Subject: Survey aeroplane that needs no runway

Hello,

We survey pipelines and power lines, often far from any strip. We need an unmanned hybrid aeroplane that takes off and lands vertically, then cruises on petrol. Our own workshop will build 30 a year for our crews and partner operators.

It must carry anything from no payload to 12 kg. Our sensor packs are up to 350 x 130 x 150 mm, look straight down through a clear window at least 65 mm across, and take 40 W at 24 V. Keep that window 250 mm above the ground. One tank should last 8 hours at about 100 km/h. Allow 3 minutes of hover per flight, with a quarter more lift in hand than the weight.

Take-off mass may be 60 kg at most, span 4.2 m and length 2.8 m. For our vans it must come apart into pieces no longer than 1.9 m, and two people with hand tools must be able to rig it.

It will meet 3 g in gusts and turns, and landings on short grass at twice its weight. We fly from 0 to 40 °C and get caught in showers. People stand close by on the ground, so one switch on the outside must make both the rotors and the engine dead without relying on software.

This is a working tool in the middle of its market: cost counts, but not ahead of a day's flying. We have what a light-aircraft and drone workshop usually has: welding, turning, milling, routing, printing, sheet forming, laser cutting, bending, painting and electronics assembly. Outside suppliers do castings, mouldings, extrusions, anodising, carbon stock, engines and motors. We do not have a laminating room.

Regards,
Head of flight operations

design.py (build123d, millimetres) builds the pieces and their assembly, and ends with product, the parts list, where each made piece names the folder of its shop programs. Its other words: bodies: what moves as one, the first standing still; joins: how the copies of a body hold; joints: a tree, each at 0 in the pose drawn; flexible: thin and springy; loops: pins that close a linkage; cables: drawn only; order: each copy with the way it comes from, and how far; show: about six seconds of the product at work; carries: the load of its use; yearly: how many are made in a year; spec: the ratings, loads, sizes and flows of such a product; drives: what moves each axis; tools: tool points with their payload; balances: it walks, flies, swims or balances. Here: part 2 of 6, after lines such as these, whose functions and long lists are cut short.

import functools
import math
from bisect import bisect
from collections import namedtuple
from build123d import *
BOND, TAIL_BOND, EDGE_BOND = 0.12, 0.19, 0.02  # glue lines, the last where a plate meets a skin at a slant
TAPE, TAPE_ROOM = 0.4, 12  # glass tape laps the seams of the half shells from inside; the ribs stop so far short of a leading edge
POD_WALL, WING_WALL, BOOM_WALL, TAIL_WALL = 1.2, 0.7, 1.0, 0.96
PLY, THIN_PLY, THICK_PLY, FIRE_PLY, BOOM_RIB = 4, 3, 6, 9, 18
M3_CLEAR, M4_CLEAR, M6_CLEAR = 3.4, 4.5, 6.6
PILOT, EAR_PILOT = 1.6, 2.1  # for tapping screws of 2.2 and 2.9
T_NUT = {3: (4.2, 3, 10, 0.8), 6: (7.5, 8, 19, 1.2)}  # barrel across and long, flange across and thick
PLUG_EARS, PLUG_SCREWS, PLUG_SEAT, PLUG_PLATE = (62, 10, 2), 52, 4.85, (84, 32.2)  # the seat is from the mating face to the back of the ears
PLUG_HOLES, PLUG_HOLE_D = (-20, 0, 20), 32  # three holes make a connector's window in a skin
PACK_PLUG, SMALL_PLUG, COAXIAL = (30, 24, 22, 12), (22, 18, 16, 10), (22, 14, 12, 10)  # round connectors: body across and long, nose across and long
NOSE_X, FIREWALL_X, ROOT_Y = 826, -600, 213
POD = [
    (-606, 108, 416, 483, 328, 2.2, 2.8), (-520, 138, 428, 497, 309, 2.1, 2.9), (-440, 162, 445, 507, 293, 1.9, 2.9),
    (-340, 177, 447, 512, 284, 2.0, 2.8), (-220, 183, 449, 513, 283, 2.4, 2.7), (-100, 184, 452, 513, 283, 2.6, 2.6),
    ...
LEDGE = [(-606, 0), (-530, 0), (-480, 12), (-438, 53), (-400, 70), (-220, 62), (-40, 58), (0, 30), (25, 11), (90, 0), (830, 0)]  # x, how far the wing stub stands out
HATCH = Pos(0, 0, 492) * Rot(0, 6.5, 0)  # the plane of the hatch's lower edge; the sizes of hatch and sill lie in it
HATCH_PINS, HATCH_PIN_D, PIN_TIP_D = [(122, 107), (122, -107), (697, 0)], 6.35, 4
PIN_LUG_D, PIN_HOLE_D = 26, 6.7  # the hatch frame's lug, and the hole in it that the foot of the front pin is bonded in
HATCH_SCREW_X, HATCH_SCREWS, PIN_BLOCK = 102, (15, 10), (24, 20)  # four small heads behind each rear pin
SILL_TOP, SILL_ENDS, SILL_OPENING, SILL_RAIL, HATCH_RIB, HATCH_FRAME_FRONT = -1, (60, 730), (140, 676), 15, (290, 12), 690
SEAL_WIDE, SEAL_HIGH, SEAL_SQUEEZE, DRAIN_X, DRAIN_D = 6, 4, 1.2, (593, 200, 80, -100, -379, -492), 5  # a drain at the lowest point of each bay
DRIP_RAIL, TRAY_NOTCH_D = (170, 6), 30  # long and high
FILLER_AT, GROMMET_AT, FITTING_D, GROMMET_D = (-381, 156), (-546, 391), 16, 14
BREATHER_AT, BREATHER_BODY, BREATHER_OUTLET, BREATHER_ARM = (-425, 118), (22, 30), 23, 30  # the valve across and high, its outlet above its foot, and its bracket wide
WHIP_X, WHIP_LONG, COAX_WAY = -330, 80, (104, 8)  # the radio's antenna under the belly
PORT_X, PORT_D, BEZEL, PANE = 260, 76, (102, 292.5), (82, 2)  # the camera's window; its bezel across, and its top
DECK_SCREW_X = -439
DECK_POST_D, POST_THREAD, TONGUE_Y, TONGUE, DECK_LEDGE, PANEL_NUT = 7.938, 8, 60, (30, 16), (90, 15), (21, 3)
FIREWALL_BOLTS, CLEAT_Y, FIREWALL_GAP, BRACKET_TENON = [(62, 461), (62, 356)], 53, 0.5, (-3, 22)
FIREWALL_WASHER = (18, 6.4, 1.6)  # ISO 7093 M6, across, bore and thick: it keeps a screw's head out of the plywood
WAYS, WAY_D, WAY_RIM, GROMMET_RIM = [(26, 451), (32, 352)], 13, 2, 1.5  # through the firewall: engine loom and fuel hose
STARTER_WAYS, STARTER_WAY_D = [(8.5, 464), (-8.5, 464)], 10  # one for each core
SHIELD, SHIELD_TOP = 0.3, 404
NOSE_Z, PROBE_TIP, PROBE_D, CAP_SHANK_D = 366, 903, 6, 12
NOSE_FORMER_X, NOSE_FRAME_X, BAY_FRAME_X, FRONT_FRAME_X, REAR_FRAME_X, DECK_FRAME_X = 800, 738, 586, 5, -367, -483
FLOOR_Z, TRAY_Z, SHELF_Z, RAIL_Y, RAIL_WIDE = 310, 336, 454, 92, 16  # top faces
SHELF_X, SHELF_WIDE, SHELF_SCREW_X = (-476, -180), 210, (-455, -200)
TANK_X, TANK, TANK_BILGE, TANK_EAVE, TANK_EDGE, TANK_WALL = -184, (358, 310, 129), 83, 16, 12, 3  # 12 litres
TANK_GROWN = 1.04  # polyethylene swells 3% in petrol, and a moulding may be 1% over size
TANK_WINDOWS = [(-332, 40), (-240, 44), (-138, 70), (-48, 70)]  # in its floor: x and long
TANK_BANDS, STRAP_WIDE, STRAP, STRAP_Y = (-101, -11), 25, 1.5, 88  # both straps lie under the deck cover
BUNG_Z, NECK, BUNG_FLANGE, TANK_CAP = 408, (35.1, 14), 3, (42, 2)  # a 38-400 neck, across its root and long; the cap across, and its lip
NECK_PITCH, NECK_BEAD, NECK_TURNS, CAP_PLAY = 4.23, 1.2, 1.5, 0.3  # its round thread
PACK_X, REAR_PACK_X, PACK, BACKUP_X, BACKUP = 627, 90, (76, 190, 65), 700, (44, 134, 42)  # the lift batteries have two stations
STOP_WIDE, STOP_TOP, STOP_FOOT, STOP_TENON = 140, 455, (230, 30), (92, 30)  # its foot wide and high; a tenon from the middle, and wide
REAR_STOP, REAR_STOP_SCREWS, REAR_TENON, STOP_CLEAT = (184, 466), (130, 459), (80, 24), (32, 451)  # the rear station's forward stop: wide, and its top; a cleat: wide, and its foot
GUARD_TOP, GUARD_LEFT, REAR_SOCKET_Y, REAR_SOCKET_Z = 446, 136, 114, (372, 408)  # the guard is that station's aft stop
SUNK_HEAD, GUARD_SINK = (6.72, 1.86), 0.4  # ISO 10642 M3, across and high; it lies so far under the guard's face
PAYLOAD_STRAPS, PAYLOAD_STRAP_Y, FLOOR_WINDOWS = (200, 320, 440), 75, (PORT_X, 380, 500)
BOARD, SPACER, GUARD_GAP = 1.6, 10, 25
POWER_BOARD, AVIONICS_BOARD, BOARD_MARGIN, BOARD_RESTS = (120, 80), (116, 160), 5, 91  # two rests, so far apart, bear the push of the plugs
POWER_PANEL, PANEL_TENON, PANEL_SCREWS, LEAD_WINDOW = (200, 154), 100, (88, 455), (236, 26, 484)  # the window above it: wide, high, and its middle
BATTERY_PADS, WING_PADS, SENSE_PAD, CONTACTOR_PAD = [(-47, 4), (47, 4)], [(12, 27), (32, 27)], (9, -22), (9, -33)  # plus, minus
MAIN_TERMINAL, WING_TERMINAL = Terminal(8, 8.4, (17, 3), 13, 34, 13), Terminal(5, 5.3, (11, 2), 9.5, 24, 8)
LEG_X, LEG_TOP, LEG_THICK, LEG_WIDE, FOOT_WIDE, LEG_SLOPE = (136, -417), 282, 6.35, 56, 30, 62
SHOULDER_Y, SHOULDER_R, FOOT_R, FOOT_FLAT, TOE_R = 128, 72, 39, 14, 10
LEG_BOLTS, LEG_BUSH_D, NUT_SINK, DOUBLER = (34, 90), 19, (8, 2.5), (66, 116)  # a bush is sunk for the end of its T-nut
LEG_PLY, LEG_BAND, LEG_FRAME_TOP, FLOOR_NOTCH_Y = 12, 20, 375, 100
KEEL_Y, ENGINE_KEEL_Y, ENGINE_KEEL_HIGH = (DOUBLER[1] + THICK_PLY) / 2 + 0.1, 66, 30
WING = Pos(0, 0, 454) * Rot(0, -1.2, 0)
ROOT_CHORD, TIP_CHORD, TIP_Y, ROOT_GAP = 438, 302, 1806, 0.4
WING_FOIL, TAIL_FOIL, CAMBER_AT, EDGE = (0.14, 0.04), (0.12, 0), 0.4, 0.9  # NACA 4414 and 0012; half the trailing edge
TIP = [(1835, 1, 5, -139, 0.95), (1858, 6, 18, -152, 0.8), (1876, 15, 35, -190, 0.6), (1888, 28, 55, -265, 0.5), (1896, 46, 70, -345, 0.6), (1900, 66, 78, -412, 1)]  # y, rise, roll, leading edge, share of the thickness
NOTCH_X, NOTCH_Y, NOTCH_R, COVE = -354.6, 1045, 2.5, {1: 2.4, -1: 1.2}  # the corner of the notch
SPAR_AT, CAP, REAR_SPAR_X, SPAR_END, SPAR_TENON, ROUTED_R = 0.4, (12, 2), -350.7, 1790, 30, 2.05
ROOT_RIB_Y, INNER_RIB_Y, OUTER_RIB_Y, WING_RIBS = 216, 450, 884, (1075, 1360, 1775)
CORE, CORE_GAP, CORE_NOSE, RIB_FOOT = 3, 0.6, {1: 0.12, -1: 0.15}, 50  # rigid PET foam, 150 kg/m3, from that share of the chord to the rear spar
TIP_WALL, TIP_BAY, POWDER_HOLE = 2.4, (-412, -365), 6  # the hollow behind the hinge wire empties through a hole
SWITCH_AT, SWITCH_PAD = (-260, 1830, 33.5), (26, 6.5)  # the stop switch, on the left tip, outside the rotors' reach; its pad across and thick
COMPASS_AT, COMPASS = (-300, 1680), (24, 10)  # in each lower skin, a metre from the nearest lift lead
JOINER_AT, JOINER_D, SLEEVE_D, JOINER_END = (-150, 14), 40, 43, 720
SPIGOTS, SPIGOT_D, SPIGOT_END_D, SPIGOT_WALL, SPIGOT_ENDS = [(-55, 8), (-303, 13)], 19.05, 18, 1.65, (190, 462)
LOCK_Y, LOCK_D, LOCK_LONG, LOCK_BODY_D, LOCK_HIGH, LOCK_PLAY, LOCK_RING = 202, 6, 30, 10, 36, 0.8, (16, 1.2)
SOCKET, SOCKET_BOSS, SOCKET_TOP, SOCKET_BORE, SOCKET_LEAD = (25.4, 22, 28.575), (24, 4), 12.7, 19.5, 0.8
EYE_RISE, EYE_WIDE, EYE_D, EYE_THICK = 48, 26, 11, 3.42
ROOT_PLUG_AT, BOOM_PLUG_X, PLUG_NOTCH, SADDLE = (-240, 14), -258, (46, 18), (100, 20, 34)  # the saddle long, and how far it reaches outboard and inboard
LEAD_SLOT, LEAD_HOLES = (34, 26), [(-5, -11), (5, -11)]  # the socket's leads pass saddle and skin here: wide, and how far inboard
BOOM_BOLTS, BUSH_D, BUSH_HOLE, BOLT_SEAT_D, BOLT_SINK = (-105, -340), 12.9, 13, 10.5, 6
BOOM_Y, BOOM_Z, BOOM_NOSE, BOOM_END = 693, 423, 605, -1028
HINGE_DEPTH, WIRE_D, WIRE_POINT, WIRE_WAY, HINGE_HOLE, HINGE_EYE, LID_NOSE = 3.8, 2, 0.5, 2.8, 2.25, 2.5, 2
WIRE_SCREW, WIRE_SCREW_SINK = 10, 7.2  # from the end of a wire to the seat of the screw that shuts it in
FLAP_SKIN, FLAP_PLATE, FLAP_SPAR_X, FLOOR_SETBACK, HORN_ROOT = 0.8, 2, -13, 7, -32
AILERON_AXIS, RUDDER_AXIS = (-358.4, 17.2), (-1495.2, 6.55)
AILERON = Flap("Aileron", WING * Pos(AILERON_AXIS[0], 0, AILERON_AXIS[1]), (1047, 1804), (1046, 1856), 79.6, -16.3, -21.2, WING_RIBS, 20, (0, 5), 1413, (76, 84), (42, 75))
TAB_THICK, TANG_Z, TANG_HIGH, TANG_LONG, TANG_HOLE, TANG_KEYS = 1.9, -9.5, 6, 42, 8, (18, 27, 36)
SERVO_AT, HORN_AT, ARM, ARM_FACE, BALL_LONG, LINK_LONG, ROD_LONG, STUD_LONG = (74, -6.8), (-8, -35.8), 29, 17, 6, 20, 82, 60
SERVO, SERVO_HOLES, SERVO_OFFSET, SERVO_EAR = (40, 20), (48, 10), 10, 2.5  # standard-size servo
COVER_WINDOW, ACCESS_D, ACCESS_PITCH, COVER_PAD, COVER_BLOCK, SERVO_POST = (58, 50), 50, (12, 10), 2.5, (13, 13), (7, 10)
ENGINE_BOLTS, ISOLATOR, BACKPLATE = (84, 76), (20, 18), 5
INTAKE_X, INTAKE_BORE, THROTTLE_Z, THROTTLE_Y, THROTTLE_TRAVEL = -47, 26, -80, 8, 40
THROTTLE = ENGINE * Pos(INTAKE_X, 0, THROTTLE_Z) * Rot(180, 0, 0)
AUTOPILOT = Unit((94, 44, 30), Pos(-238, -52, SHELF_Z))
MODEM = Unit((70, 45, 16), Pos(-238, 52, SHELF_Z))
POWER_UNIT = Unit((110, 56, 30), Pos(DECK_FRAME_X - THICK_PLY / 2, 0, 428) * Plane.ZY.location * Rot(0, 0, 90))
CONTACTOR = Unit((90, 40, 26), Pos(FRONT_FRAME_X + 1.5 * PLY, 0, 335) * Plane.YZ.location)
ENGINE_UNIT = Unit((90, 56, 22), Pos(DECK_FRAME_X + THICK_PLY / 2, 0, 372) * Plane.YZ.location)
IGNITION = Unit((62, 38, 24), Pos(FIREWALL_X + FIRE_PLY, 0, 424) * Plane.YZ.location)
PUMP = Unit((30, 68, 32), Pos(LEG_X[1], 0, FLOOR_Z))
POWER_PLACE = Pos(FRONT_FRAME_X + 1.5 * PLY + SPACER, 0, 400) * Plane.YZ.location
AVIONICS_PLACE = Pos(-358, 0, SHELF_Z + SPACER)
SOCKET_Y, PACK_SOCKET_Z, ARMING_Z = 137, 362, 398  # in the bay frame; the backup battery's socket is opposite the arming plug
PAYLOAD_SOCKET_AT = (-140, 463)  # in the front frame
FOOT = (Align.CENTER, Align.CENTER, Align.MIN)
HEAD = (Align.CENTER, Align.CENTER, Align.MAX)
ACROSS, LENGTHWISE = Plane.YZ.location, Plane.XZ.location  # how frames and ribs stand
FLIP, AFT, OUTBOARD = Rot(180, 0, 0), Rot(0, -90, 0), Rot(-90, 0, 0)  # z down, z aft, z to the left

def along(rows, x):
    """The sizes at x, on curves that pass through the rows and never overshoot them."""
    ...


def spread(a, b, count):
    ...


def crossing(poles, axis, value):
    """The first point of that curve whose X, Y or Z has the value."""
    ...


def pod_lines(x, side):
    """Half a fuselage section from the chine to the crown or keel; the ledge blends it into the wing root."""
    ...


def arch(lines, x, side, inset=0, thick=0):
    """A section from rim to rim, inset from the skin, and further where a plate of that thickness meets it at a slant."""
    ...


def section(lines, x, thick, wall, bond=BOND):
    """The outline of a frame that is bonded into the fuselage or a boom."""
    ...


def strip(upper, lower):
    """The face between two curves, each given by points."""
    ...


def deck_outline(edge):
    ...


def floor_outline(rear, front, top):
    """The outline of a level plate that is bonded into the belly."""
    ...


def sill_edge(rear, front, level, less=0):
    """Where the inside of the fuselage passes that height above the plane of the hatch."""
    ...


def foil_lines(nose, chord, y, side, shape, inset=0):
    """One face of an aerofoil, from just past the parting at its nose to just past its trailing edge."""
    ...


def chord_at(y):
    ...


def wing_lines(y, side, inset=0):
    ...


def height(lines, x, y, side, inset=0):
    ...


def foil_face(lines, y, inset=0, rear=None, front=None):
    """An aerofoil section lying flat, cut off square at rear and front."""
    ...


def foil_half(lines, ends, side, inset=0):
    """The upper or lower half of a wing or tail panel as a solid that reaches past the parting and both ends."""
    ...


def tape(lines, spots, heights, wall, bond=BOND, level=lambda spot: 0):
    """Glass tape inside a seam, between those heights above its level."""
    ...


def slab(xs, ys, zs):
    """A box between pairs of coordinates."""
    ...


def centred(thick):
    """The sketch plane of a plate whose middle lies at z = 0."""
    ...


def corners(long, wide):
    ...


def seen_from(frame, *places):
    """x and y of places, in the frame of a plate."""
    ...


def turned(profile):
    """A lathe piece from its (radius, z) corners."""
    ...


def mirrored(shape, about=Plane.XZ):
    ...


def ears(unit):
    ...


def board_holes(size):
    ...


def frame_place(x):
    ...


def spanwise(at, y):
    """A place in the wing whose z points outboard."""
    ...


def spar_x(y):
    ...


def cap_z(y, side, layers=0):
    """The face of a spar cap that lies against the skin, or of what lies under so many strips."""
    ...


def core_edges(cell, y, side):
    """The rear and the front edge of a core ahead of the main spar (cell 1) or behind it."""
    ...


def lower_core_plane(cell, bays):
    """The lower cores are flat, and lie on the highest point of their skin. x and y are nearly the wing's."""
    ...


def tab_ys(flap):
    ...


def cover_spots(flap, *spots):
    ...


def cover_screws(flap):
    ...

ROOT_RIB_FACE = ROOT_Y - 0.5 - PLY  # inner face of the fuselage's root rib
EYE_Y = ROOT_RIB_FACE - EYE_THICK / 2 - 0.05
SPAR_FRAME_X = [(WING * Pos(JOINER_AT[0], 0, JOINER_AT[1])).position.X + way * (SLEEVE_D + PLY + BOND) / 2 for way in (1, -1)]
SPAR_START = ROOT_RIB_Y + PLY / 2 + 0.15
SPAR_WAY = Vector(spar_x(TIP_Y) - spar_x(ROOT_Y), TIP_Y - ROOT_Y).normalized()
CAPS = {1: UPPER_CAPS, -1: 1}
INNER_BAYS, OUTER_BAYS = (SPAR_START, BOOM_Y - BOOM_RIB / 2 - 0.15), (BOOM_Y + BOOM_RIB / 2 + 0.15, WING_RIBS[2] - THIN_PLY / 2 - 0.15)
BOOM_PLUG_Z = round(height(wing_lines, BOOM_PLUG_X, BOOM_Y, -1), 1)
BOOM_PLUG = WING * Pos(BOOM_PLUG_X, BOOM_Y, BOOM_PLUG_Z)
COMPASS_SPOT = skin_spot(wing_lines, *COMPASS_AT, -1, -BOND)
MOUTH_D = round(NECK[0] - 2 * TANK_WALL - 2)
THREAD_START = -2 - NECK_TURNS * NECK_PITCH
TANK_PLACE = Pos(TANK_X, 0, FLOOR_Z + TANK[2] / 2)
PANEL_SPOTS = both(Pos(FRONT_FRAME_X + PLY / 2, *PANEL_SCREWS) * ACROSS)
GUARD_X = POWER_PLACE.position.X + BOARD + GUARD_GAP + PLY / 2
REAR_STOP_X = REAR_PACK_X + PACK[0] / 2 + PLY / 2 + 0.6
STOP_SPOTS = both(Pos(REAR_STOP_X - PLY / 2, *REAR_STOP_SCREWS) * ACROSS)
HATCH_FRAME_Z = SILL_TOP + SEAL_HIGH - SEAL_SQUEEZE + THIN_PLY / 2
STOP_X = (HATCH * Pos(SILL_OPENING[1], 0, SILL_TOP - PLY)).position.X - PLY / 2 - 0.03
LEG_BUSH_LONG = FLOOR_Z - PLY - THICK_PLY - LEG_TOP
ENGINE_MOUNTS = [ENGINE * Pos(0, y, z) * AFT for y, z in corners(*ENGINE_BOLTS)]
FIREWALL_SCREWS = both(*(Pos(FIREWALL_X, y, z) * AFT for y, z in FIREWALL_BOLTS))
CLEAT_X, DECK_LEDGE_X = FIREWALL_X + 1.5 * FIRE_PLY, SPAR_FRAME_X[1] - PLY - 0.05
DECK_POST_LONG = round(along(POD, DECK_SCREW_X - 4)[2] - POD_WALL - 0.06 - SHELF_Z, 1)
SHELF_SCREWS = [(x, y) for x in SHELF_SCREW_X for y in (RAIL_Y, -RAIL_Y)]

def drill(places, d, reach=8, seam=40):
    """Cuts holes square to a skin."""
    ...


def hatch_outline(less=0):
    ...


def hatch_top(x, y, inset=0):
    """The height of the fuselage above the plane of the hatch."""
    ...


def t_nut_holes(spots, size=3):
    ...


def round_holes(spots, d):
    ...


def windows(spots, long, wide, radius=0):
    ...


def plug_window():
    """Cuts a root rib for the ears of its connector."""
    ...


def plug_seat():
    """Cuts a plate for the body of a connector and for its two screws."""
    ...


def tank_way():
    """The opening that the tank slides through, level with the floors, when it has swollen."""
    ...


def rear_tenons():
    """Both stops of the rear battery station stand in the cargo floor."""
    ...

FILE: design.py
def make_bay_frame():
    """The front of the cargo bay. It ends under the sill, but for a tongue that stops the lift batteries aft."""
    top = (HATCH * Pos(BAY_FRAME_X + 7, 0, SILL_TOP - PLY)).position.Z - 0.1
    with BuildPart() as frame:
        with BuildSketch(centred(PLY)):
            add(section(pod_lines, BAY_FRAME_X, PLY, POD_WALL))
            Rectangle(2 * round(along(POD, BAY_FRAME_X)[0]) - 8, 2 * STOP_TOP, mode=Mode.INTERSECT)  # clear of the tape
            windows([(way * (STOP_WIDE / 2 + 100), top + 100) for way in (1, -1)], 200, 200)
            windows([(way * 52, TRAY_Z + 38) for way in (1, -1)], 84, 50, 16)
            windows([(0, STOP_TOP - 28)], STOP_WIDE - 40, 26, 12)
            round_holes([(SOCKET_Y, PACK_SOCKET_Z), (-SOCKET_Y, PACK_SOCKET_Z), (SOCKET_Y, ARMING_Z)], PACK_PLUG[0] + 0.15)
            round_holes([(-SOCKET_Y, ARMING_Z)], SMALL_PLUG[0] + 0.15)
            round_holes([(-106, 392)], 8)
        extrude(amount=PLY)
    return frame.part


def make_battery_stop():
    """Stops the lift batteries forward: its feet are tenoned in the tray, and it leans on the sill. The backup battery and the airspeed sensor pass its arch."""
    side = [(STOP_FOOT[0] / 2, TRAY_Z + 0.1), (STOP_FOOT[0] / 2, TRAY_Z + STOP_FOOT[1]), (STOP_WIDE / 2, STOP_TOP)]
    with BuildPart() as stop:
        with BuildSketch(centred(PLY)):
            Polygon(*side, *((-y, z) for y, z in side[::-1]), align=None)
            with Locations(*((way * STOP_TENON[0], TRAY_Z) for way in (1, -1))):
                Rectangle(STOP_TENON[1], 2 * PLY)
            windows([(0, TRAY_Z)], BACKUP[1] + 4, 2 * BACKUP[2] + 6, 6)
            windows([(0, TRAY_Z + BACKUP[2])], 60, 60, 10)
        extrude(amount=PLY)
    return stop.part


def make_rear_battery_stop():
    """Stops the lift batteries forward at their rear station. It comes out by two screws, to let them and the tank pass."""
    wide, top = REAR_STOP
    with BuildPart() as stop:
        with BuildSketch(centred(PLY)):
            with Locations((0, (FLOOR_Z + top) / 2 + 0.05)):
                Rectangle(wide, top - FLOOR_Z - 0.1)
            with Locations((0, (GUARD_TOP + top) / 2)):
                RectangleRounded(2 * REAR_STOP_SCREWS[0] + 20, top - GUARD_TOP, 6)
            rear_tenons()
            windows([(way * wide / 4.5, (FLOOR_Z + GUARD_TOP) / 2 + 4) for way in (1, -1)], wide / 3, GUARD_TOP - FLOOR_Z - 28, 14)
            round_holes(seen_from(frame_place(0), *STOP_SPOTS), M3_CLEAR)
        extrude(amount=PLY)
    return stop.part


def make_stop_cleat():
    """Two hang under the sill, above the way of the tank and beside that of the power panel."""
    wide, foot = STOP_CLEAT
    top = (HATCH * Pos(0, 0, SILL_TOP - PLY)).position.Z + (REAR_STOP_X - PLY / 2) * Plane(HATCH).x_dir.Z / Plane(HATCH).x_dir.X - BOND
    with BuildPart() as cleat:
        with BuildSketch(centred(THICK_PLY)):
            with Locations((0, (foot + top) / 2)):
                Rectangle(wide, round(top - foot, 1))
            t_nut_holes([(0, REAR_STOP_SCREWS[1])])
        extrude(amount=THICK_PLY)
    return cleat.part


def make_front_frame():
    """The tank comes out through it, over the cargo floor and up through the hatch."""
    with BuildPart() as frame:
        with BuildSketch(centred(PLY)):
            add(section(pod_lines, FRONT_FRAME_X, PLY, POD_WALL))
            Rectangle(362, 1200, mode=Mode.INTERSECT)
            add(tank_way(), mode=Mode.SUBTRACT)
            round_holes(seen_from(frame_place(0), *guard_screws()[:3:2]), 24)  # the upper T-nuts of the power panel rise as it is lifted out
            windows([(0, LEAD_WINDOW[2])], *LEAD_WINDOW[:2], 12)
            round_holes([PAYLOAD_SOCKET_AT], SMALL_PLUG[0] + 0.15)
            t_nut_holes(seen_from(frame_place(FRONT_FRAME_X), *PANEL_SPOTS))
        extrude(amount=PLY)
    return frame.part


def make_power_panel():
    """Carries the contactor and the power board, and shuts the tank in: a tenon in the floor, and two screws."""
    with BuildPart() as panel:
        with BuildSketch(centred(PLY)):
            with Locations((0, FLOOR_Z + 0.1 + POWER_PANEL[1] / 2)):
                RectangleRounded(*POWER_PANEL, 8)
            with Locations((0, FLOOR_Z)):
                Rectangle(PANEL_TENON, 2 * PLY)
            round_holes(seen_from(frame_place(0), *PANEL_SPOTS), M3_CLEAR)
            t_nut_holes(seen_from(frame_place(0), *ears(CONTACTOR), *(POWER_PLACE * Pos(p) for p in board_holes(POWER_BOARD))))
            windows(seen_from(frame_place(0), POWER_PLACE), 84, 56, 12)
        extrude(amount=PLY)
    return panel.part


def spar_frame(x, notched):
    """A bridge over the tank, bonded along the joiner sleeve."""
    with BuildPart() as frame:
        with BuildSketch(centred(PLY)):
            add(section(pod_lines, x, PLY, POD_WALL))
            with Locations((0, 490)):
                Rectangle(2 * EYE_Y - EYE_THICK - BOND, 220, mode=Mode.INTERSECT)
            windows([(0, FLOOR_Z + TANK_GROWN * TANK[2] / 2)], TANK_GROWN * TANK[1], TANK_GROWN * TANK[2], 12)
            windows([(101, 496), (-101, 496)], 54, 14, 6)
            if notched:
                windows([(TONGUE_Y, 512), (-TONGUE_Y, 512)], TONGUE[1] + 6, 14)
        extrude(amount=PLY)
    return frame.part


def make_front_spar_frame():
    return spar_frame(SPAR_FRAME_X[0], False)


def make_rear_spar_frame():
    return spar_frame(SPAR_FRAME_X[1], True)


def make_deck_ledge():
    """Behind the rear spar frame; the front of the deck cover lies on it."""
    with BuildPart() as ledge:
        with BuildSketch(centred(PLY)):
            add(section(pod_lines, DECK_LEDGE_X, PLY, POD_WALL, 2.5 * BOND))
            with Locations((0, along(POD, DECK_LEDGE_X)[2])):
                Rectangle(DECK_LEDGE[0], 2 * DECK_LEDGE[1], mode=Mode.INTERSECT)
        extrude(amount=PLY)
    return ledge.part


def make_rear_frame():
    with BuildPart() as frame:
        with BuildSketch(centred(PLY)):
            add(section(pod_lines, REAR_FRAME_X, PLY, POD_WALL))
            Rectangle(2 * ROOT_RIB_FACE - BOND, 1200, mode=Mode.INTERSECT)
            windows([(0, SHELF_Z - PLY - THICK_PLY + 49.9)], 270, 100, 8)
            round_holes([(0, BUNG_Z)], TANK_CAP[0] + 10)
            windows([(95, 386), (-95, 386)], 100, 76, 24)
        extrude(amount=PLY)
    return frame.part


def make_deck_frame():
    (wide, chine, *_), (ledge,) = along(POD, DECK_FRAME_X), along(LEDGE, DECK_FRAME_X)
    with BuildPart() as frame:
        with BuildSketch(centred(THICK_PLY)):
            add(section(pod_lines, DECK_FRAME_X, THICK_PLY, POD_WALL))
            round_holes([(way * (wide + ledge), chine) for way in (1, -1)], 26)  # clear of the seam
            windows([(96, 421), (-96, 421)], 48, 30, 13)
            windows([(0, 424)], 88, 36, 13)
            windows([(0, 472)], 120, 22, 10)
            windows([(94, 370), (-94, 370)], 52, 54, 22)
            windows([(0, 326)], 90, 22, 10)
            t_nut_holes(seen_from(frame_place(DECK_FRAME_X), *ears(ENGINE_UNIT), *ears(POWER_UNIT)))
        extrude(amount=THICK_PLY)
    return frame.part


def throttle_way():
    windows(seen_from(frame_place(0), THROTTLE * Pos(0, THROTTLE_Y + ARM_FACE + BALL_LONG / 2, 4 - ARM)), 11, 18, 4)


def firewall_outline():
    return section(pod_lines, FIREWALL_X + FIRE_PLY / 2, FIRE_PLY, POD_WALL, FIREWALL_GAP)


def make_firewall():
    """Comes off with the engine, the ignition and the throttle servo, by four screws, which are tightened to 2.5 N m on their washers."""
    with BuildPart() as wall:
        with BuildSketch(centred(FIRE_PLY)):
            add(firewall_outline())
            round_holes(seen_from(frame_place(0), *FIREWALL_SCREWS), M6_CLEAR)
            windows(seen_from(frame_place(0), THROTTLE * Pos(0, THROTTLE_Y - THICK_PLY / 2, BRACKET_TENON[0])), THICK_PLY + 0.35, BRACKET_TENON[1] + 0.2)
            t_nut_holes(seen_from(frame_place(0), *ENGINE_MOUNTS), 6)
            round_holes(seen_from(frame_place(0), *ears(IGNITION)), T_NUT[3][0])
            round_holes(WAYS, WAY_D)
            round_holes(STARTER_WAYS, STARTER_WAY_D)
            throttle_way()
        extrude(amount=FIRE_PLY)
    return wall.part


def make_heat_shield():
    """Faces the firewall toward the mufflers, bedded in silicone."""
    with BuildPart() as shield:
        with BuildSketch(centred(SHIELD)):
            add(firewall_outline())
            Rectangle(300, 2 * SHIELD_TOP, mode=Mode.INTERSECT)
            round_holes(seen_from(frame_place(0), *FIREWALL_SCREWS), FIREWALL_WASHER[0] + 1)
            round_holes(seen_from(frame_place(0), *ENGINE_MOUNTS), ISOLATOR[0] + 1)
            round_holes(WAYS, WAY_D + 2 * WAY_RIM + 0.5)
            windows([(WAYS[1][0] - 8, WAYS[1][1])], 16, 12)
            throttle_way()
        extrude(amount=SHIELD)
    return shield.part


def make_firewall_cleat():
    """The left one. The engine hangs on it, so its edge is bevelled to lie on the skins."""
    with BuildPart() as cleat:
        loft([section(pod_lines, CLEAT_X + z, 0, POD_WALL).moved(Pos(0, 0, z)) for z in (-FIRE_PLY / 2, FIRE_PLY / 2)], ruled=True)
        with BuildSketch(centred(FIRE_PLY)):
            with Locations((CLEAT_Y - 150, 400)):
                Rectangle(300, 300)
            with Locations((CLEAT_Y, sum(z for _, z in FIREWALL_BOLTS) / 2)):
                RectangleRounded(70, 72, 24)
            with Locations(*FIREWALL_BOLTS):
                Circle(T_NUT[6][0] / 2)
        extrude(amount=FIRE_PLY, mode=Mode.SUBTRACT)
    return cleat.part


def make_right_firewall_cleat():
    return mirrored(make_firewall_cleat(), Plane.YZ)


def make_leg_frame():
    """Leads the front leg's load from under the cargo floor into the sides of the belly."""
    with BuildPart() as frame:
        with BuildSketch(centred(LEG_PLY)):
            add(section(pod_lines, LEG_X[0], LEG_PLY, POD_WALL))
            add(section(pod_lines, LEG_X[0], LEG_PLY, POD_WALL + LEG_BAND), mode=Mode.SUBTRACT)
            add(tank_way(), mode=Mode.SUBTRACT)
            for wide, bottom in ((500, LEG_FRAME_TOP), (2 * FLOOR_NOTCH_Y + 0.2, FLOOR_Z - PLY - 0.08), (2 * KEEL_Y + THICK_PLY + 0.2, FLOOR_Z - PLY - THICK_PLY - 0.12)):
                windows([(0, bottom + 100)], wide, 200)
        extrude(amount=LEG_PLY)
    return frame.part


def make_keel():
    """With floor and belly it makes a beam, which takes the front leg's load fore and aft. The straps pass its notches."""
    xs, top = spread(FRONT_FRAME_X + PLY / 2 + 0.1, BAY_FRAME_X - PLY / 2 - 0.1, 24), FLOOR_Z - PLY - 0.05
    bottom = lambda x: crossing(arch(pod_lines, x, -1, POD_WALL + EDGE_BOND), "Y", KEEL_Y + THICK_PLY / 2).Z
    with BuildPart() as keel:
        with BuildSketch(centred(THICK_PLY)):
            add(strip([(x, top) for x in (xs[0], xs[-1])], [(x, bottom(x)) for x in xs]))
            windows([(LEG_X[0], top - THICK_PLY - 10)], LEG_PLY + 0.25, 20)
            windows([(x, top) for x in (REAR_PACK_X, *PAYLOAD_STRAPS)], STRAP_WIDE + 2, 2 * STRAP + 1)
            round_holes([(PORT_X, bottom(PORT_X))], DRAIN_D)
        extrude(amount=THICK_PLY)
    return keel.part


def make_engine_keel():
    """Stands on the engine floor from frame to frame, and takes the rear leg's load fore and aft."""
    with BuildPart() as keel:
        with BuildSketch(centred(PLY)):
            Rectangle(REAR_FRAME_X - DECK_FRAME_X - (PLY + THICK_PLY) / 2 - 0.2, ENGINE_KEEL_HIGH)
        extrude(amount=PLY)
    return keel.part


def leg_holes(x):
    return [(x + dx, y) for dx, y in corners(*LEG_BOLTS)]


def make_cargo_floor():
    with BuildPart() as floor:
        with BuildSketch(centred(PLY)):
            add(floor_outline(FRONT_FRAME_X + PLY / 2 + 0.1, BAY_FRAME_X - PLY / 2 - 0.1, FLOOR_Z))
            round_holes(leg_holes(LEG_X[0]), T_NUT[6][2] + 1)
            windows([(FRONT_FRAME_X + PLY / 2, 0)], 2 * PLY + 0.6, PANEL_TENON + 0.4)
            windows([(LEG_X[0], way * (FLOOR_NOTCH_Y + 30)) for way in (1, -1)], LEG_PLY + 0.4, 60)
            windows([(x, 0) for x in FLOOR_WINDOWS], 90, 90, 25)
            windows([(x, way * PAYLOAD_STRAP_Y) for x in PAYLOAD_STRAPS for way in (1, -1)], STRAP_WIDE + 2, 5, 2)
            windows([(REAR_PACK_X, way * (PACK[1] / 2 + 2)) for way in (1, -1)], STRAP_WIDE + 2, 4)
            windows([(x, way * REAR_TENON[0]) for x in (GUARD_X, REAR_STOP_X) for way in (1, -1)], PLY + 0.4, REAR_TENON[1] + 0.4)
        extrude(amount=PLY)
    return floor.part


def make_tank_floor():
    with BuildPart() as floor:
        with BuildSketch(centred(PLY)):
            add(floor_outline(REAR_FRAME_X + PLY / 2 + 0.1, FRONT_FRAME_X - PLY / 2 - 0.1, FLOOR_Z))
            for x, long in TANK_WINDOWS:
                windows([(x, 0)], long, 160, 18)
            round_holes([(WHIP_X, COAX_WAY[0])], COAX_WAY[1])
            windows([(TANK_X + x, way * (STRAP_Y + 2)) for x in TANK_BANDS for way in (1, -1)], STRAP_WIDE + 2, 4)
        extrude(amount=PLY)
    return floor.part


def make_engine_floor():
    with BuildPart() as floor:
        with BuildSketch(centred(PLY)):
            add(floor_outline(-464, REAR_FRAME_X - PLY / 2 - 0.1, FLOOR_Z))
            round_holes(leg_holes(LEG_X[1]), T_NUT[6][2] + 1)
            round_holes([(DRAIN_X[4], 0)], 2 * DRAIN_D)
            t_nut_holes(seen_from(Pos(), *ears(PUMP)))
        extrude(amount=PLY)
    return floor.part


def make_leg_doubler():
    with BuildPart() as doubler:
        with BuildSketch(centred(THICK_PLY)):
            RectangleRounded(*DOUBLER, 12)
            t_nut_holes(leg_holes(0), 6)
        extrude(amount=THICK_PLY)
    return doubler.part


def make_engine_doubler():
    """Leads the rear leg's load into the belly and the rear frame."""
    with BuildPart() as doubler:
        with BuildSketch(centred(THICK_PLY)):
            add(floor_outline(LEG_X[1] - DOUBLER[0] / 2, REAR_FRAME_X - PLY / 2 - 0.1, FLOOR_Z - THICK_PLY - 0.05))
            t_nut_holes(leg_holes(LEG_X[1]), 6)
            round_holes([(DRAIN_X[4], 0)], 2 * DRAIN_D)
            round_holes(seen_from(Pos(), *ears(PUMP)), 12)
        extrude(amount=THICK_PLY)
    return doubler.part


def make_battery_tray():
    with BuildPart() as tray:
        with BuildSketch(centred(PLY)):
            add(floor_outline(BAY_FRAME_X + PLY / 2 + 0.1, NOSE_FRAME_X - PLY / 2 - 0.1, TRAY_Z))
            for x, size in ((PACK_X, PACK), (BACKUP_X, BACKUP)):
                windows([(x, way * (size[1] / 2 + 2)) for way in (1, -1)], STRAP_WIDE + 2, 4)
            windows([(PACK_X, 45), (PACK_X, -45)], 44, 60, 15)
            windows([(STOP_X, way * STOP_TENON[0]) for way in (1, -1)], PLY + 0.25, STOP_TENON[1] + 0.25)
            corner = crossing(arch(pod_lines, NOSE_FRAME_X - PLY / 2, -1, POD_WALL), "Z", TRAY_Z - PLY)
            round_holes([(corner.X - 4, way * (corner.Y + 4)) for way in (1, -1)], TRAY_NOTCH_D)  # water from the sill runs on down the belly
        extrude(amount=PLY)
    return tray.part


def make_root_rib():
    """Closes a wing stub of the fuselage."""
    def edge(side):
        inside = lambda x, y: side * crossing(arch(pod_lines, x, side, POD_WALL + BOND), "Y", y).Z
        return [(x, side * min(inside(x, ROOT_RIB_FACE), inside(x, ROOT_RIB_FACE + PLY))) for x in spread(-408, -24, 25)]

    with BuildPart() as rib:
        with BuildSketch(centred(PLY)):
            add(strip(edge(1), edge(-1)))
            for spots, d in (([JOINER_AT], SLEEVE_D), (SPIGOTS, SOCKET_BOSS[0])):
                round_holes(seen_from(LENGTHWISE, *(spanwise(at, 0) for at in spots)), d + 0.15)
            with Locations(LENGTHWISE.inverse() * spanwise(ROOT_PLUG_AT, 0) * FLIP):
                plug_window()
        extrude(amount=PLY)
    return rib.part


def make_connector_plate():
    """Behind a root rib, or between the caps of a boom; the connector's ears bear on it."""
    with BuildPart() as plate:
        with BuildSketch(centred(THICK_PLY)):
            RectangleRounded(*PLUG_PLATE, 3)
            plug_seat()
        extrude(amount=THICK_PLY)
    return plate.part


def make_shelf_rail():
    rear, front = DECK_FRAME_X + THICK_PLY / 2 + 0.1, SPAR_FRAME_X[1] - PLY / 2 - 0.1
    with BuildPart() as rail:
        with BuildSketch(centred(THICK_PLY)):
            with Locations(((rear + front) / 2, 0)):
                Rectangle(front - rear, RAIL_WIDE)
            t_nut_holes([(x, 0) for x in SHELF_SCREW_X])
        extrude(amount=THICK_PLY)
    return rail.part


def make_breather_bracket():
    """Under the left shelf rail; it holds the roll-over valve upright."""
    x, y = BREATHER_AT
    with BuildPart() as bracket:
        with BuildSketch(centred(PLY)):
            with Locations((x, RAIL_Y - RAIL_WIDE / 2)):
                RectangleRounded(BREATHER_ARM, y - RAIL_Y + (RAIL_WIDE + BREATHER_ARM) / 2, 4, align=(Align.CENTER, Align.MIN))
            round_holes([BREATHER_AT], FITTING_D + 0.5)
        extrude(amount=PLY)
    return bracket.part


def make_shelf():
    with BuildPart() as shelf:
        with BuildSketch(centred(PLY)):
            with Locations((sum(SHELF_X) / 2, 0)):
                RectangleRounded(SHELF_X[1] - SHELF_X[0], SHELF_WIDE, 10)
            round_holes([*SHELF_SCREWS, (DECK_SCREW_X, 0)], M3_CLEAR)
            t_nut_holes(seen_from(Pos(), *ears(AUTOPILOT), *ears(MODEM), *(AVIONICS_PLACE * Pos(p) for p in board_holes(AVIONICS_BOARD))))
            windows([(-436, 42), (-436, -42)], 48, 56, 12)
            windows(seen_from(Pos(), AVIONICS_PLACE), 84, 130, 15)
            windows([*seen_from(Pos(), AUTOPILOT.place, MODEM.place), (MODEM.place.position.X, 0)], 60, 32, 10)
        extrude(amount=PLY)
    return shelf.part


def bay_opening(more=0):
    return deck_outline(sill_edge(SILL_OPENING[0] - more, SILL_OPENING[1] + more, SILL_TOP, SILL_RAIL - more))


def make_sill():
    with BuildPart() as sill:
        with BuildSketch(centred(PLY)):
            add(deck_outline(sill_edge(*SILL_ENDS, SILL_TOP)))
            add(bay_opening(), mode=Mode.SUBTRACT)
            round_holes(HATCH_PINS, PIN_TIP_D + 0.3)
        extrude(amount=PLY)
    return sill.part


def make_drip_rail():
    """On the front of the sill: it leads rain to the sides of the belly, past the batteries."""
    with BuildPart() as rail:
        with BuildSketch(centred(PLY)):
            Rectangle(*DRIP_RAIL)
        extrude(amount=PLY)
    return rail.part


def make_hatch_rib():
    """Stiffens the rear of the hatch and holds its two pins."""
    (x, pin), (wide, thick) = HATCH_PINS[0], HATCH_RIB
    ys = spread(-wide / 2, wide / 2, 21)
    with BuildPart() as rib:
        with BuildSketch(centred(thick)):
            add(strip([(y, hatch_top(x - thick / 2, y, POD_WALL + 0.08)) for y in ys], [(y, 1) for y in ys[::20]]))
            windows([(0, 1)], 2 * pin - 30, 40, 18)
        extrude(amount=thick)
        drill([Pos(way * pin, 0, 0) * OUTBOARD for way in (1, -1)], HATCH_PIN_D + 0.05, 50)
    return rib.part


def make_pin_block():
    """Backs the hatch behind a rear pin."""
    with BuildPart() as block:
        with BuildSketch(centred(THICK_PLY)):
            RectangleRounded(*PIN_BLOCK[::-1], 3)
            round_holes(corners(*HATCH_SCREWS[::-1]), PILOT)
        extrude(amount=THICK_PLY)
    return block.part


def make_hatch_frame():
    """Stiffens the edges of the hatch, presses on the seal, and holds the foot of the front pin."""
    with BuildPart() as frame:
        with BuildSketch(centred(THIN_PLY)):
            add(deck_outline(sill_edge(HATCH_PINS[0][0] + HATCH_RIB[1] / 2 + 0.1, HATCH_FRAME_FRONT, HATCH_FRAME_Z + THIN_PLY / 2, -0.06)))
            add(hatch_outline(2.5), mode=Mode.INTERSECT)
            add(bay_opening(), mode=Mode.SUBTRACT)
            with Locations(HATCH_PINS[2]):
                Circle(PIN_LUG_D / 2)
            round_holes([HATCH_PINS[2]], PIN_HOLE_D)
        extrude(amount=THIN_PLY)
    return frame.part


def make_hatch_seal():
    """Drawn free: the latches squeeze it by 30%. Rain that passes the seam runs down the sill and off its front corners, to the drain ahead of the bay frame."""
    with BuildPart() as seal:
        with BuildSketch(centred(SEAL_HIGH)):
            add(bay_opening(SEAL_WIDE))
            add(bay_opening(), mode=Mode.SUBTRACT)
        extrude(amount=SEAL_HIGH)
    return seal.part


def make_tongue():
    with BuildPart() as tongue:
        with BuildSketch(centred(FLAP_PLATE)):
            RectangleRounded(TONGUE[1], TONGUE[0], 5)
        extrude(amount=FLAP_PLATE)
    return tongue.part


def make_lifting_eye():
    with BuildPart() as eye:
        with BuildSketch(centred(EYE_THICK)):
            Circle(SLEEVE_D / 2 + 4.5)
            with Locations((0, EYE_RISE / 2)):
                SlotCenterToCenter(EYE_RISE, EYE_WIDE, rotation=90)
            round_holes([(0, 0)], SLEEVE_D + 0.2)
            round_holes([(0, EYE_RISE)], EYE_D)
        extrude(amount=EYE_THICK)
    return eye.part


def make_lock_socket():
    """Its boss places it in the root rib. Takes a wing spigot along z; the lock screw crosses it toward +y, into the thread in the thick wall."""
    with BuildPart() as socket:
        with Locations((0, SOCKET[2] / 2 - SOCKET_TOP)):
            Box(SOCKET[0], SOCKET[2], SOCKET[1], align=HEAD)
        Cylinder(SOCKET_BOSS[0] / 2, SOCKET_BOSS[1], align=FOOT)
        with Locations((0, 0, SOCKET_BOSS[1])):
            CounterSinkHole(SOCKET_BORE / 2, SOCKET_BORE / 2 + SOCKET_LEAD, counter_sink_angle=90)
        with Locations(Pos(0, -SOCKET_TOP, LOCK_Y - ROOT_RIB_FACE + 0.1) * Rot(90, 0, 0)):
            CounterBoreHole(LOCK_D / 2, LOCK_D / 2 + 0.1, SOCKET_TOP)
    return socket.part


def bush_profile(d, long, bore, edge=0.5, sink=None):
    """sink: a counterbore in its top, across and deep."""
    mouth = [(sink[0] / 2, long), (sink[0] / 2, long - sink[1]), (bore / 2, long - sink[1])] if sink else [(bore / 2, long)]
    return [(bore / 2, 0), (d / 2 - edge, 0), (d / 2, edge), (d / 2, long - edge), (d / 2 - edge, long), *mouth]


def leg_bush_profile():
    return bush_profile(LEG_BUSH_D - 0.15, LEG_BUSH_LONG - 0.1, M6_CLEAR, sink=NUT_SINK)


def make_leg_bush():
    return turned(leg_bush_profile())


def deck_post_profile():
    return bush_profile(DECK_POST_D, DECK_POST_LONG, 0)


def make_deck_post():
    with BuildPart() as post:
        add(turned(deck_post_profile()))
        with Locations(Pos(0, 0, DECK_POST_LONG), FLIP):
            Cylinder(1.5, POST_THREAD, align=HEAD, mode=Mode.SUBTRACT)
            Cylinder(1.25, POST_THREAD + 3, align=HEAD, mode=Mode.SUBTRACT)
    return post.part


def hatch_pin_profile(x, y):
    """Its shoulder stands on the sill at z = 0, and its top shows in the hatch."""
    top, r, tip = round(hatch_top(x, y) - SILL_TOP + 1), HATCH_PIN_D / 2, PIN_TIP_D / 2
    return [(0, -7), (tip - 1, -7), (tip, -6), (tip, 0), (r, 0), (r, top - 0.5), (r - 0.5, top), (0, top)]


def make_rear_hatch_pin():
    return turned(hatch_pin_profile(*HATCH_PINS[0]))


def make_front_hatch_pin():
    return turned(hatch_pin_profile(*HATCH_PINS[2]))


def nose_cap_profile():
    shank, bore = NOSE_FORMER_X - PLY - NOSE_X, PROBE_D / 2 + 0.05
    return [(bore, shank), (CAP_SHANK_D / 2 - 0.5, shank), (CAP_SHANK_D / 2, shank + 0.5), (CAP_SHANK_D / 2, 0), (12.3, 0), (12.3, 0.5), (6, 4.5), (4, 9), (bore, 9)]


def make_nose_cap():
    return turned(nose_cap_profile())


def leg_stations():
    """Along the middle of the sheet: where the straight part starts."""
    a, big, small = math.radians(LEG_SLOPE), SHOULDER_R + LEG_THICK / 2, FOOT_R + LEG_THICK / 2
    start = Vector(SHOULDER_Y + big * math.sin(a), LEG_TOP - LEG_THICK / 2 - big * (1 - math.cos(a)))
    return start, (start.Y - LEG_THICK / 2 - small * (1 - math.cos(a))) / math.sin(a)

def make_leg():
    """Drawn lying on its edge: x across the aircraft, y up."""
    start, straight = leg_stations()
    down = Vector(1, 0).rotate(Axis.Z, -LEG_SLOPE)
    with BuildPart() as leg:
        with BuildSketch(centred(LEG_WIDE)):
            with BuildLine():
                top = Line((0, LEG_TOP - LEG_THICK / 2), (SHOULDER_Y, LEG_TOP - LEG_THICK / 2))
                JernArc(top @ 1, (1, 0), SHOULDER_R + LEG_THICK / 2, -LEG_SLOPE)
                Line(start, start + down * straight)
                curl = JernArc(start + down * straight, down, FOOT_R + LEG_THICK / 2, LEG_SLOPE)
                Line(curl @ 1, curl @ 1 + (FOOT_FLAT, 0))
            trace(line_width=LEG_THICK)
        extrude(amount=LEG_WIDE)
        with BuildSketch(Plane(start, x_dir=down, z_dir=down.rotate(Axis.Z, 90))):
            Polygon((0, LEG_WIDE / 2), (straight, FOOT_WIDE / 2), (straight + 80, FOOT_WIDE / 2), (straight + 80, LEG_WIDE / 2), align=None)
            mirror(about=Plane.XZ)
        extrude(amount=80, both=True, mode=Mode.SUBTRACT)
        fillet(leg.edges().filter_by(Axis.Y).group_by(Axis.X)[-1], TOE_R)
        mirror(about=Plane.YZ)
        drill([Pos(y, LEG_TOP, x) * Rot(90, 0, 0) for x, y in corners(*LEG_BOLTS)], M6_CLEAR)
    return leg.part


def tank_outline(less=0, grown=1):
    with BuildSketch() as outline:
        Rectangle(grown * TANK[1] - 2 * less, grown * TANK[2] - 2 * less)
        fillet(outline.vertices().group_by(Axis.Y)[0], grown * TANK_BILGE - less)
        fillet(outline.vertices().group_by(Axis.Y)[-1], grown * TANK_EAVE - less)
    return outline.face()


def neck_thread(radius, start):
    """A round bead that winds from start toward the end of the neck, which is z = 0."""
    path = Helix(NECK_PITCH, NECK_TURNS * NECK_PITCH, radius, center=(0, 0, start))
    return Solid.sweep(Face(Wire.make_circle(NECK_BEAD, Plane(path @ 0, z_dir=path % 0))), path, is_frenet=True)


def tank_body(less=0):
    """Two sunk bands stiffen it and take the straps, which place it lengthwise; the thread of its neck is moulded."""
    end, flat = TANK[0] / 2 - less, STRAP_WIDE / 2 + 2
    bands = [(x + dx, sunk) for x in TANK_BANDS for dx, sunk in ((-flat - 10, 0), (-flat, 2), (flat, 2), (flat + 10, 0))]
    with BuildPart() as body:
        loft([tank_outline(less + sunk).moved(frame_place(x)) for x, sunk in ((-end, 0), *bands, (end, 0))], ruled=True)
        fillet([edge for face in body.faces().filter_by(Axis.X) for edge in face.edges()], TANK_EDGE - less)
        with Locations(Pos(-end - NECK[1], 0, BUNG_Z - TANK_PLACE.position.Z) * AFT):
            Cylinder(NECK[0] / 2 - less, NECK[1], align=HEAD)
            if not less:
                add(neck_thread(NECK[0] / 2 - 0.05, THREAD_START))
    return body.part


def make_tank():
    with BuildPart() as tank:
        add(tank_body())
        add(tank_body(TANK_WALL), mode=Mode.SUBTRACT)
        drill([Pos(-TANK[0] / 2 - NECK[1], 0, BUNG_Z - TANK_PLACE.position.Z) * ACROSS], MOUTH_D, TANK_WALL + 1)
    return tank.part


def make_throttle_bracket():
    """In the frame of the throttle; its tenon is bonded in the firewall."""
    rear = FIREWALL_X + FIRE_PLY + 0.1 - THROTTLE.position.X
    with BuildPart() as bracket:
        with BuildSketch(centred(THICK_PLY)):
            Polygon((rear, -22), (rear + 68, -15), (rear + 68, 15), (rear, 15), align=None)
            with Locations((rear, BRACKET_TENON[0])):
                Rectangle(2 * FIRE_PLY - 1, BRACKET_TENON[1])
            windows([(ROD_LONG + SERVO_OFFSET, 0)], SERVO[0] + 0.6, SERVO[1] + 0.6)
            round_holes([(ROD_LONG + SERVO_OFFSET + x, y) for x, y in corners(*SERVO_HOLES)], PILOT)
        extrude(amount=THICK_PLY)
    return bracket.part


def board(size, *holes):
    with BuildPart() as bare:
        with BuildSketch():
            RectangleRounded(*size, 4)
            for spots, d in ((board_holes(size), 3.2), *holes):
                round_holes(spots, d)
        extrude(amount=BOARD)
    return bare.part


def wing_pads():
    """The left wing's, then the right wing's."""
    return [(way * x, y) for way in (1, -1) for x, y in WING_PADS]


def make_power_board():
    return board(POWER_BOARD, (BATTERY_PADS, MAIN_TERMINAL.hole), (wing_pads(), WING_TERMINAL.hole))


def guard_screws():
    return [POWER_PLACE * Pos(*p, BOARD + GUARD_GAP + PLY) for p in board_holes(POWER_BOARD)]


def make_board_guard():
    """Keeps the payload off the power board. It is also the aft stop of the rear battery station, flat with its sunk screws, and carries that station's sockets."""
    wide, low = REAR_STOP[0], REAR_SOCKET_Z[0] - GUARD_LEFT + REAR_SOCKET_Y
    with BuildPart() as guard:
        with BuildSketch(centred(PLY)):
            with Locations((0, (FLOOR_Z + GUARD_TOP) / 2 + 0.05)):
                Rectangle(wide, GUARD_TOP - FLOOR_Z - 0.1)
            with Locations((REAR_SOCKET_Y - 10, sum(REAR_SOCKET_Z) / 2)):
                RectangleRounded(2 * (GUARD_LEFT - REAR_SOCKET_Y + 10), sum(REAR_SOCKET_Z) - 2 * low, 16)
            rear_tenons()
            windows([(0, CONTACTOR.place.position.Z + 3)], 130, 28, 12)
            round_holes([(REAR_SOCKET_Y, z) for z in REAR_SOCKET_Z], PACK_PLUG[0] + 0.15)
        extrude(amount=PLY)
        with Locations(*(frame_place(GUARD_X).inverse() * place for place in guard_screws())):
            CounterSinkHole(M3_CLEAR / 2, SUNK_HEAD[0] / 2 + GUARD_SINK, counter_sink_angle=90)
    return guard.part


def make_avionics_board():
    return board(AVIONICS_BOARD)


# ---------------------------------------------------------------- Wing

WING_ENDS = (ROOT_Y + ROOT_GAP, TIP_Y)


@functools.cache
def wing_half(side, inset=0):
    """Half a wing less the notch for the aileron, whose walls lean with the draft."""
    def notch(z):
        lean = inset + 0.03 * side * z
        outline = Wire.make_polygon([(x, y, z) for x, y in ((NOTCH_X + lean, NOTCH_Y - lean), (NOTCH_X + lean, 1900), (-500, 1900), (-500, NOTCH_Y - lean))])
        return Face(outline).fillet_2d(NOTCH_R + lean, outline.vertices()).outer_wire()

    half = foil_half(wing_lines, WING_ENDS, side, inset).cut(Solid.make_loft([notch(-40), notch(40)], ruled=True)).solid()
    skin = max(half.faces(), key=lambda face: side * face.center().Z)
    brow = [edge for edge in skin.edges() if edge.center().Y > NOTCH_Y - NOTCH_R and edge.center().X < NOTCH_X + NOTCH_R]
    return half.fillet(COVE[side], brow) if inset else half


def wing_holes(side):
    out = Rot(0, 0, 0) if side > 0 else FLIP
    holes = [([Pos(x, BOOM_Y, height(wing_lines, x, BOOM_Y, side)) * out for x in BOOM_BOLTS], BUSH_HOLE + 0.5)]
    if side > 0:
        return holes + [([Pos(NOTCH_X, y, AILERON_AXIS[1] + TANG_Z) * AFT for y in tab_ys(AILERON)], TANG_HOLE)]
    access = [Pos(x, y, height(wing_lines, x, y, -1)) * FLIP for x, y in cover_spots(AILERON, *corners(*ACCESS_PITCH))]  # four holes make the servo's window
    leads = [WING.inverse() * BOOM_PLUG * Pos(p) * FLIP for p in LEAD_HOLES]
    return holes + [plug_holes(WING.inverse() * BOOM_PLUG * FLIP), (leads, PLUG_HOLE_D), (access, ACCESS_D), (cover_screws(AILERON), M3_CLEAR), ([COMPASS_SPOT], COMPASS[0] + 1)]


def plug_holes(place):
    return [place * Pos(x, 0) for x in PLUG_HOLES], PLUG_HOLE_D


@functools.cache
def wing_skin(side):
    with BuildPart() as skin:
        add(wing_half(side))
        add(wing_half(side, WING_WALL), mode=Mode.SUBTRACT)
        add(slab((-ROOT_CHORD, 10), WING_ENDS, (side * 0.09, side * 80)), mode=Mode.INTERSECT)
        for places, d in wing_holes(side):
            drill(places, d, 4, seam=0)
    return skin.part


def make_left_upper_wing_skin():
    return wing_skin(1)


def make_left_lower_wing_skin():
    return wing_skin(-1)


def make_right_upper_wing_skin():
    return mirrored(wing_skin(1))


def make_right_lower_wing_skin():
    return mirrored(wing_skin(-1))


def wing_tape():
    """Inside the leading edge, from the root rib to the plug of the tip"""
    return tape(wing_lines, (SPAR_START + 0.5, TIP_Y - 13), spread(-7, 11, 16), WING_WALL)


def wire_screw_spot(flap, side=1):
    """The seat of the screw behind a hinge wire, in the wing or the tail panel."""
    x, z = AILERON_AXIS if flap is AILERON else RUDDER_AXIS
    return Pos(x, flap.wire[1] + WIRE_SCREW, side * z) * OUTBOARD


def wire_way(place):
    """The hinge wire goes in and out here"""
    with Locations(place):
        Cylinder(WIRE_WAY / 2, 70, align=HEAD, mode=Mode.SUBTRACT)
        Cylinder(WIRE_SCREW_SINK / 2, 40, align=FOOT, mode=Mode.SUBTRACT)


@functools.cache
def wing_tip():
    def rib(y, rise, roll, nose, share, inset=0, *cut):
        lines = lambda _, side, less: foil_lines(nose, nose + ROOT_CHORD, 0, side, [v * share for v in WING_FOIL], less)
        return foil_face(lines, 0, inset, *cut).moved(Pos(0, y, rise) * Rot(roll, 0, 0) * LENGTHWISE)

    root = (TIP_Y + 0.15, 0, 0, TIP_CHORD - ROOT_CHORD, 1)
    with BuildPart() as tip:
        loft([rib(*row) for row in (root, *TIP)])
        extrude(rib(*root, WING_WALL + BOND, REAR_SPAR_X), amount=12, dir=(0, -1, 0))  # the plug that is bonded in the skins
        loft([rib(*row, TIP_WALL, REAR_SPAR_X + 1.8) for row in ((TIP_Y - 13, *root[1:]), root, *TIP[:3])], ruled=True, mode=Mode.SUBTRACT)
        loft([rib(*row, TIP_WALL, *TIP_BAY) for row in ((TIP_Y + TIP_WALL, *root[1:]), *TIP[:3])], ruled=True, mode=Mode.SUBTRACT)
        drill([Pos(AILERON_AXIS[0], y, 7.5) * AFT for y in (TIP_Y + 10, TIP_Y + 24)], POWDER_HOLE, 12)
        wire_way(wire_screw_spot(AILERON))
    return tip.part


def make_left_wing_tip():
    """Its pad carries the stop switch. The nut is bonded under the pad, so that the switch screws out from above"""
    with BuildPart() as tip:
        add(wing_tip())
        with Locations(SWITCH_AT):
            Cylinder(SWITCH_PAD[0] / 2, SWITCH_PAD[1], align=HEAD)
        drill([Pos(*SWITCH_AT)], FITTING_D + 0.5, 10)
    return tip.part


def make_right_wing_tip():
    return mirrored(wing_tip())


def core_notch(cell, y, side, thick):
    """What a rib gives up to a core; it opens toward the spar cap and the rear end."""
    rear, front = core_edges(cell, y, side)
    xs = spread(rear - 3, front + (CORE_GAP if cell > 0 else 3), 9)
    if side > 0:
        edge = [(x, height(wing_lines, x, y + thick / 2, 1, WING_WALL + BOND + CORE + 0.08)) for x in xs]
    else:
        plane = lower_core_plane(cell, INNER_BAYS if y < BOOM_Y else OUTER_BAYS).offset(CORE / 2 + 0.08)
        edge = [(x, plane.intersect(Axis((x, y, 0), (0, 0, 1))).Z) for x in (xs[0], xs[-1])]
    return strip(*([[(x, side * 60) for x in (xs[0], xs[-1])], edge][::side]))


def wing_rib(y, thick):
    """. It drops over the main spar, and ends at the rear spar; the cores end on the root, boom and tip ribs, and the others bear on them."""
    x, nose, root, inner = spar_x(y), chord_at(y) - ROOT_CHORD, y == ROOT_RIB_Y, y <= INNER_RIB_Y
    skew = thick * abs(SPAR_WAY.X) + 0.25
    middle = lambda at: sum(height(wing_lines, at, y, side) for side in (1, -1)) / 2
    ends = (-405, None) if root else (REAR_SPAR_X + THIN_PLY / 2 + 0.1, nose - TAPE_ROOM)
    with BuildPart() as rib:
        with BuildSketch(centred(thick)):
            add(foil_face(wing_lines, y + thick / 2, WING_WALL + BOND, *ends))
            if not root:
                corner = ROUTED_R if y == BOOM_Y else 0  # the thick rib is routed, and its notches are wider by the cutter's round
                windows([(x, middle(x) - 30)], THIN_PLY + skew, 60.1 + 2 * corner, corner)
                windows([(x, cap_z(y + thick / 2, side, layers) + side * 4.95) for side, layers in CAPS.items()], CAP[0] + skew + 2 * corner, 10, corner)
            else:
                windows([(x, middle(x))], THIN_PLY + skew, SPAR_TENON + 0.2)
            if y not in (ROOT_RIB_Y, BOOM_Y, WING_RIBS[2]):
                for cell in (1, -1):
                    for side in (1, -1):
                        add(core_notch(cell, y, side, thick), mode=Mode.SUBTRACT)
            if y == INNER_RIB_Y:  # a foot under the sleeve reaches through the core
                with BuildSketch(mode=Mode.PRIVATE) as foot:
                    add(foil_face(wing_lines, y + thick / 2, WING_WALL + BOND, JOINER_AT[0] - RIB_FOOT / 2, JOINER_AT[0] + RIB_FOOT / 2))
                    windows([(JOINER_AT[0], 50)], 2 * RIB_FOOT, 100)
                add(foot.sketch)
            if y <= BOOM_Y:
                round_holes([JOINER_AT], SLEEVE_D + 0.15)
            if inner:
                round_holes(SPIGOTS, (SPIGOT_D if root else SPIGOT_END_D) + 0.15)
                windows([(-98, 9)], 36, 24, 11)
                with Locations(ROOT_PLUG_AT if root else (-245, 11)):
                    plug_window()
            elif y == BOOM_Y:
                windows([(BOOM_PLUG_X, PLUG_NOTCH[1] - 25)], PLUG_NOTCH[0], 50, 2.5)
                windows([(BOOM_PLUG_X, BOOM_PLUG_Z + PLUG_SEAT + FIRE_PLY + corner - 25)], PLUG_EARS[0] + 4, 50, corner)
                round_holes([(-76, 9)], 22)
                round_holes([(-319, 13)], 12)
            else:
                windows([((nose + x) / 2 - 6, middle((nose + x) / 2) - 3)], nose - x - 52, 16, 7)
                windows([(-292, 7.5)], 46, 14, 6)
        extrude(amount=thick)
        if y == BOOM_Y:
            drill([Pos(at, 12, 0) * Rot(90, 0, 0) for at in BOOM_BOLTS], BUSH_HOLE, 40)
    return rib.part


def make_wing_root_rib():
    return wing_rib(ROOT_RIB_Y, PLY)


def make_inner_rib():
    return wing_rib(INNER_RIB_Y, PLY)


def make_boom_rib():
    return wing_rib(BOOM_Y, BOOM_RIB)
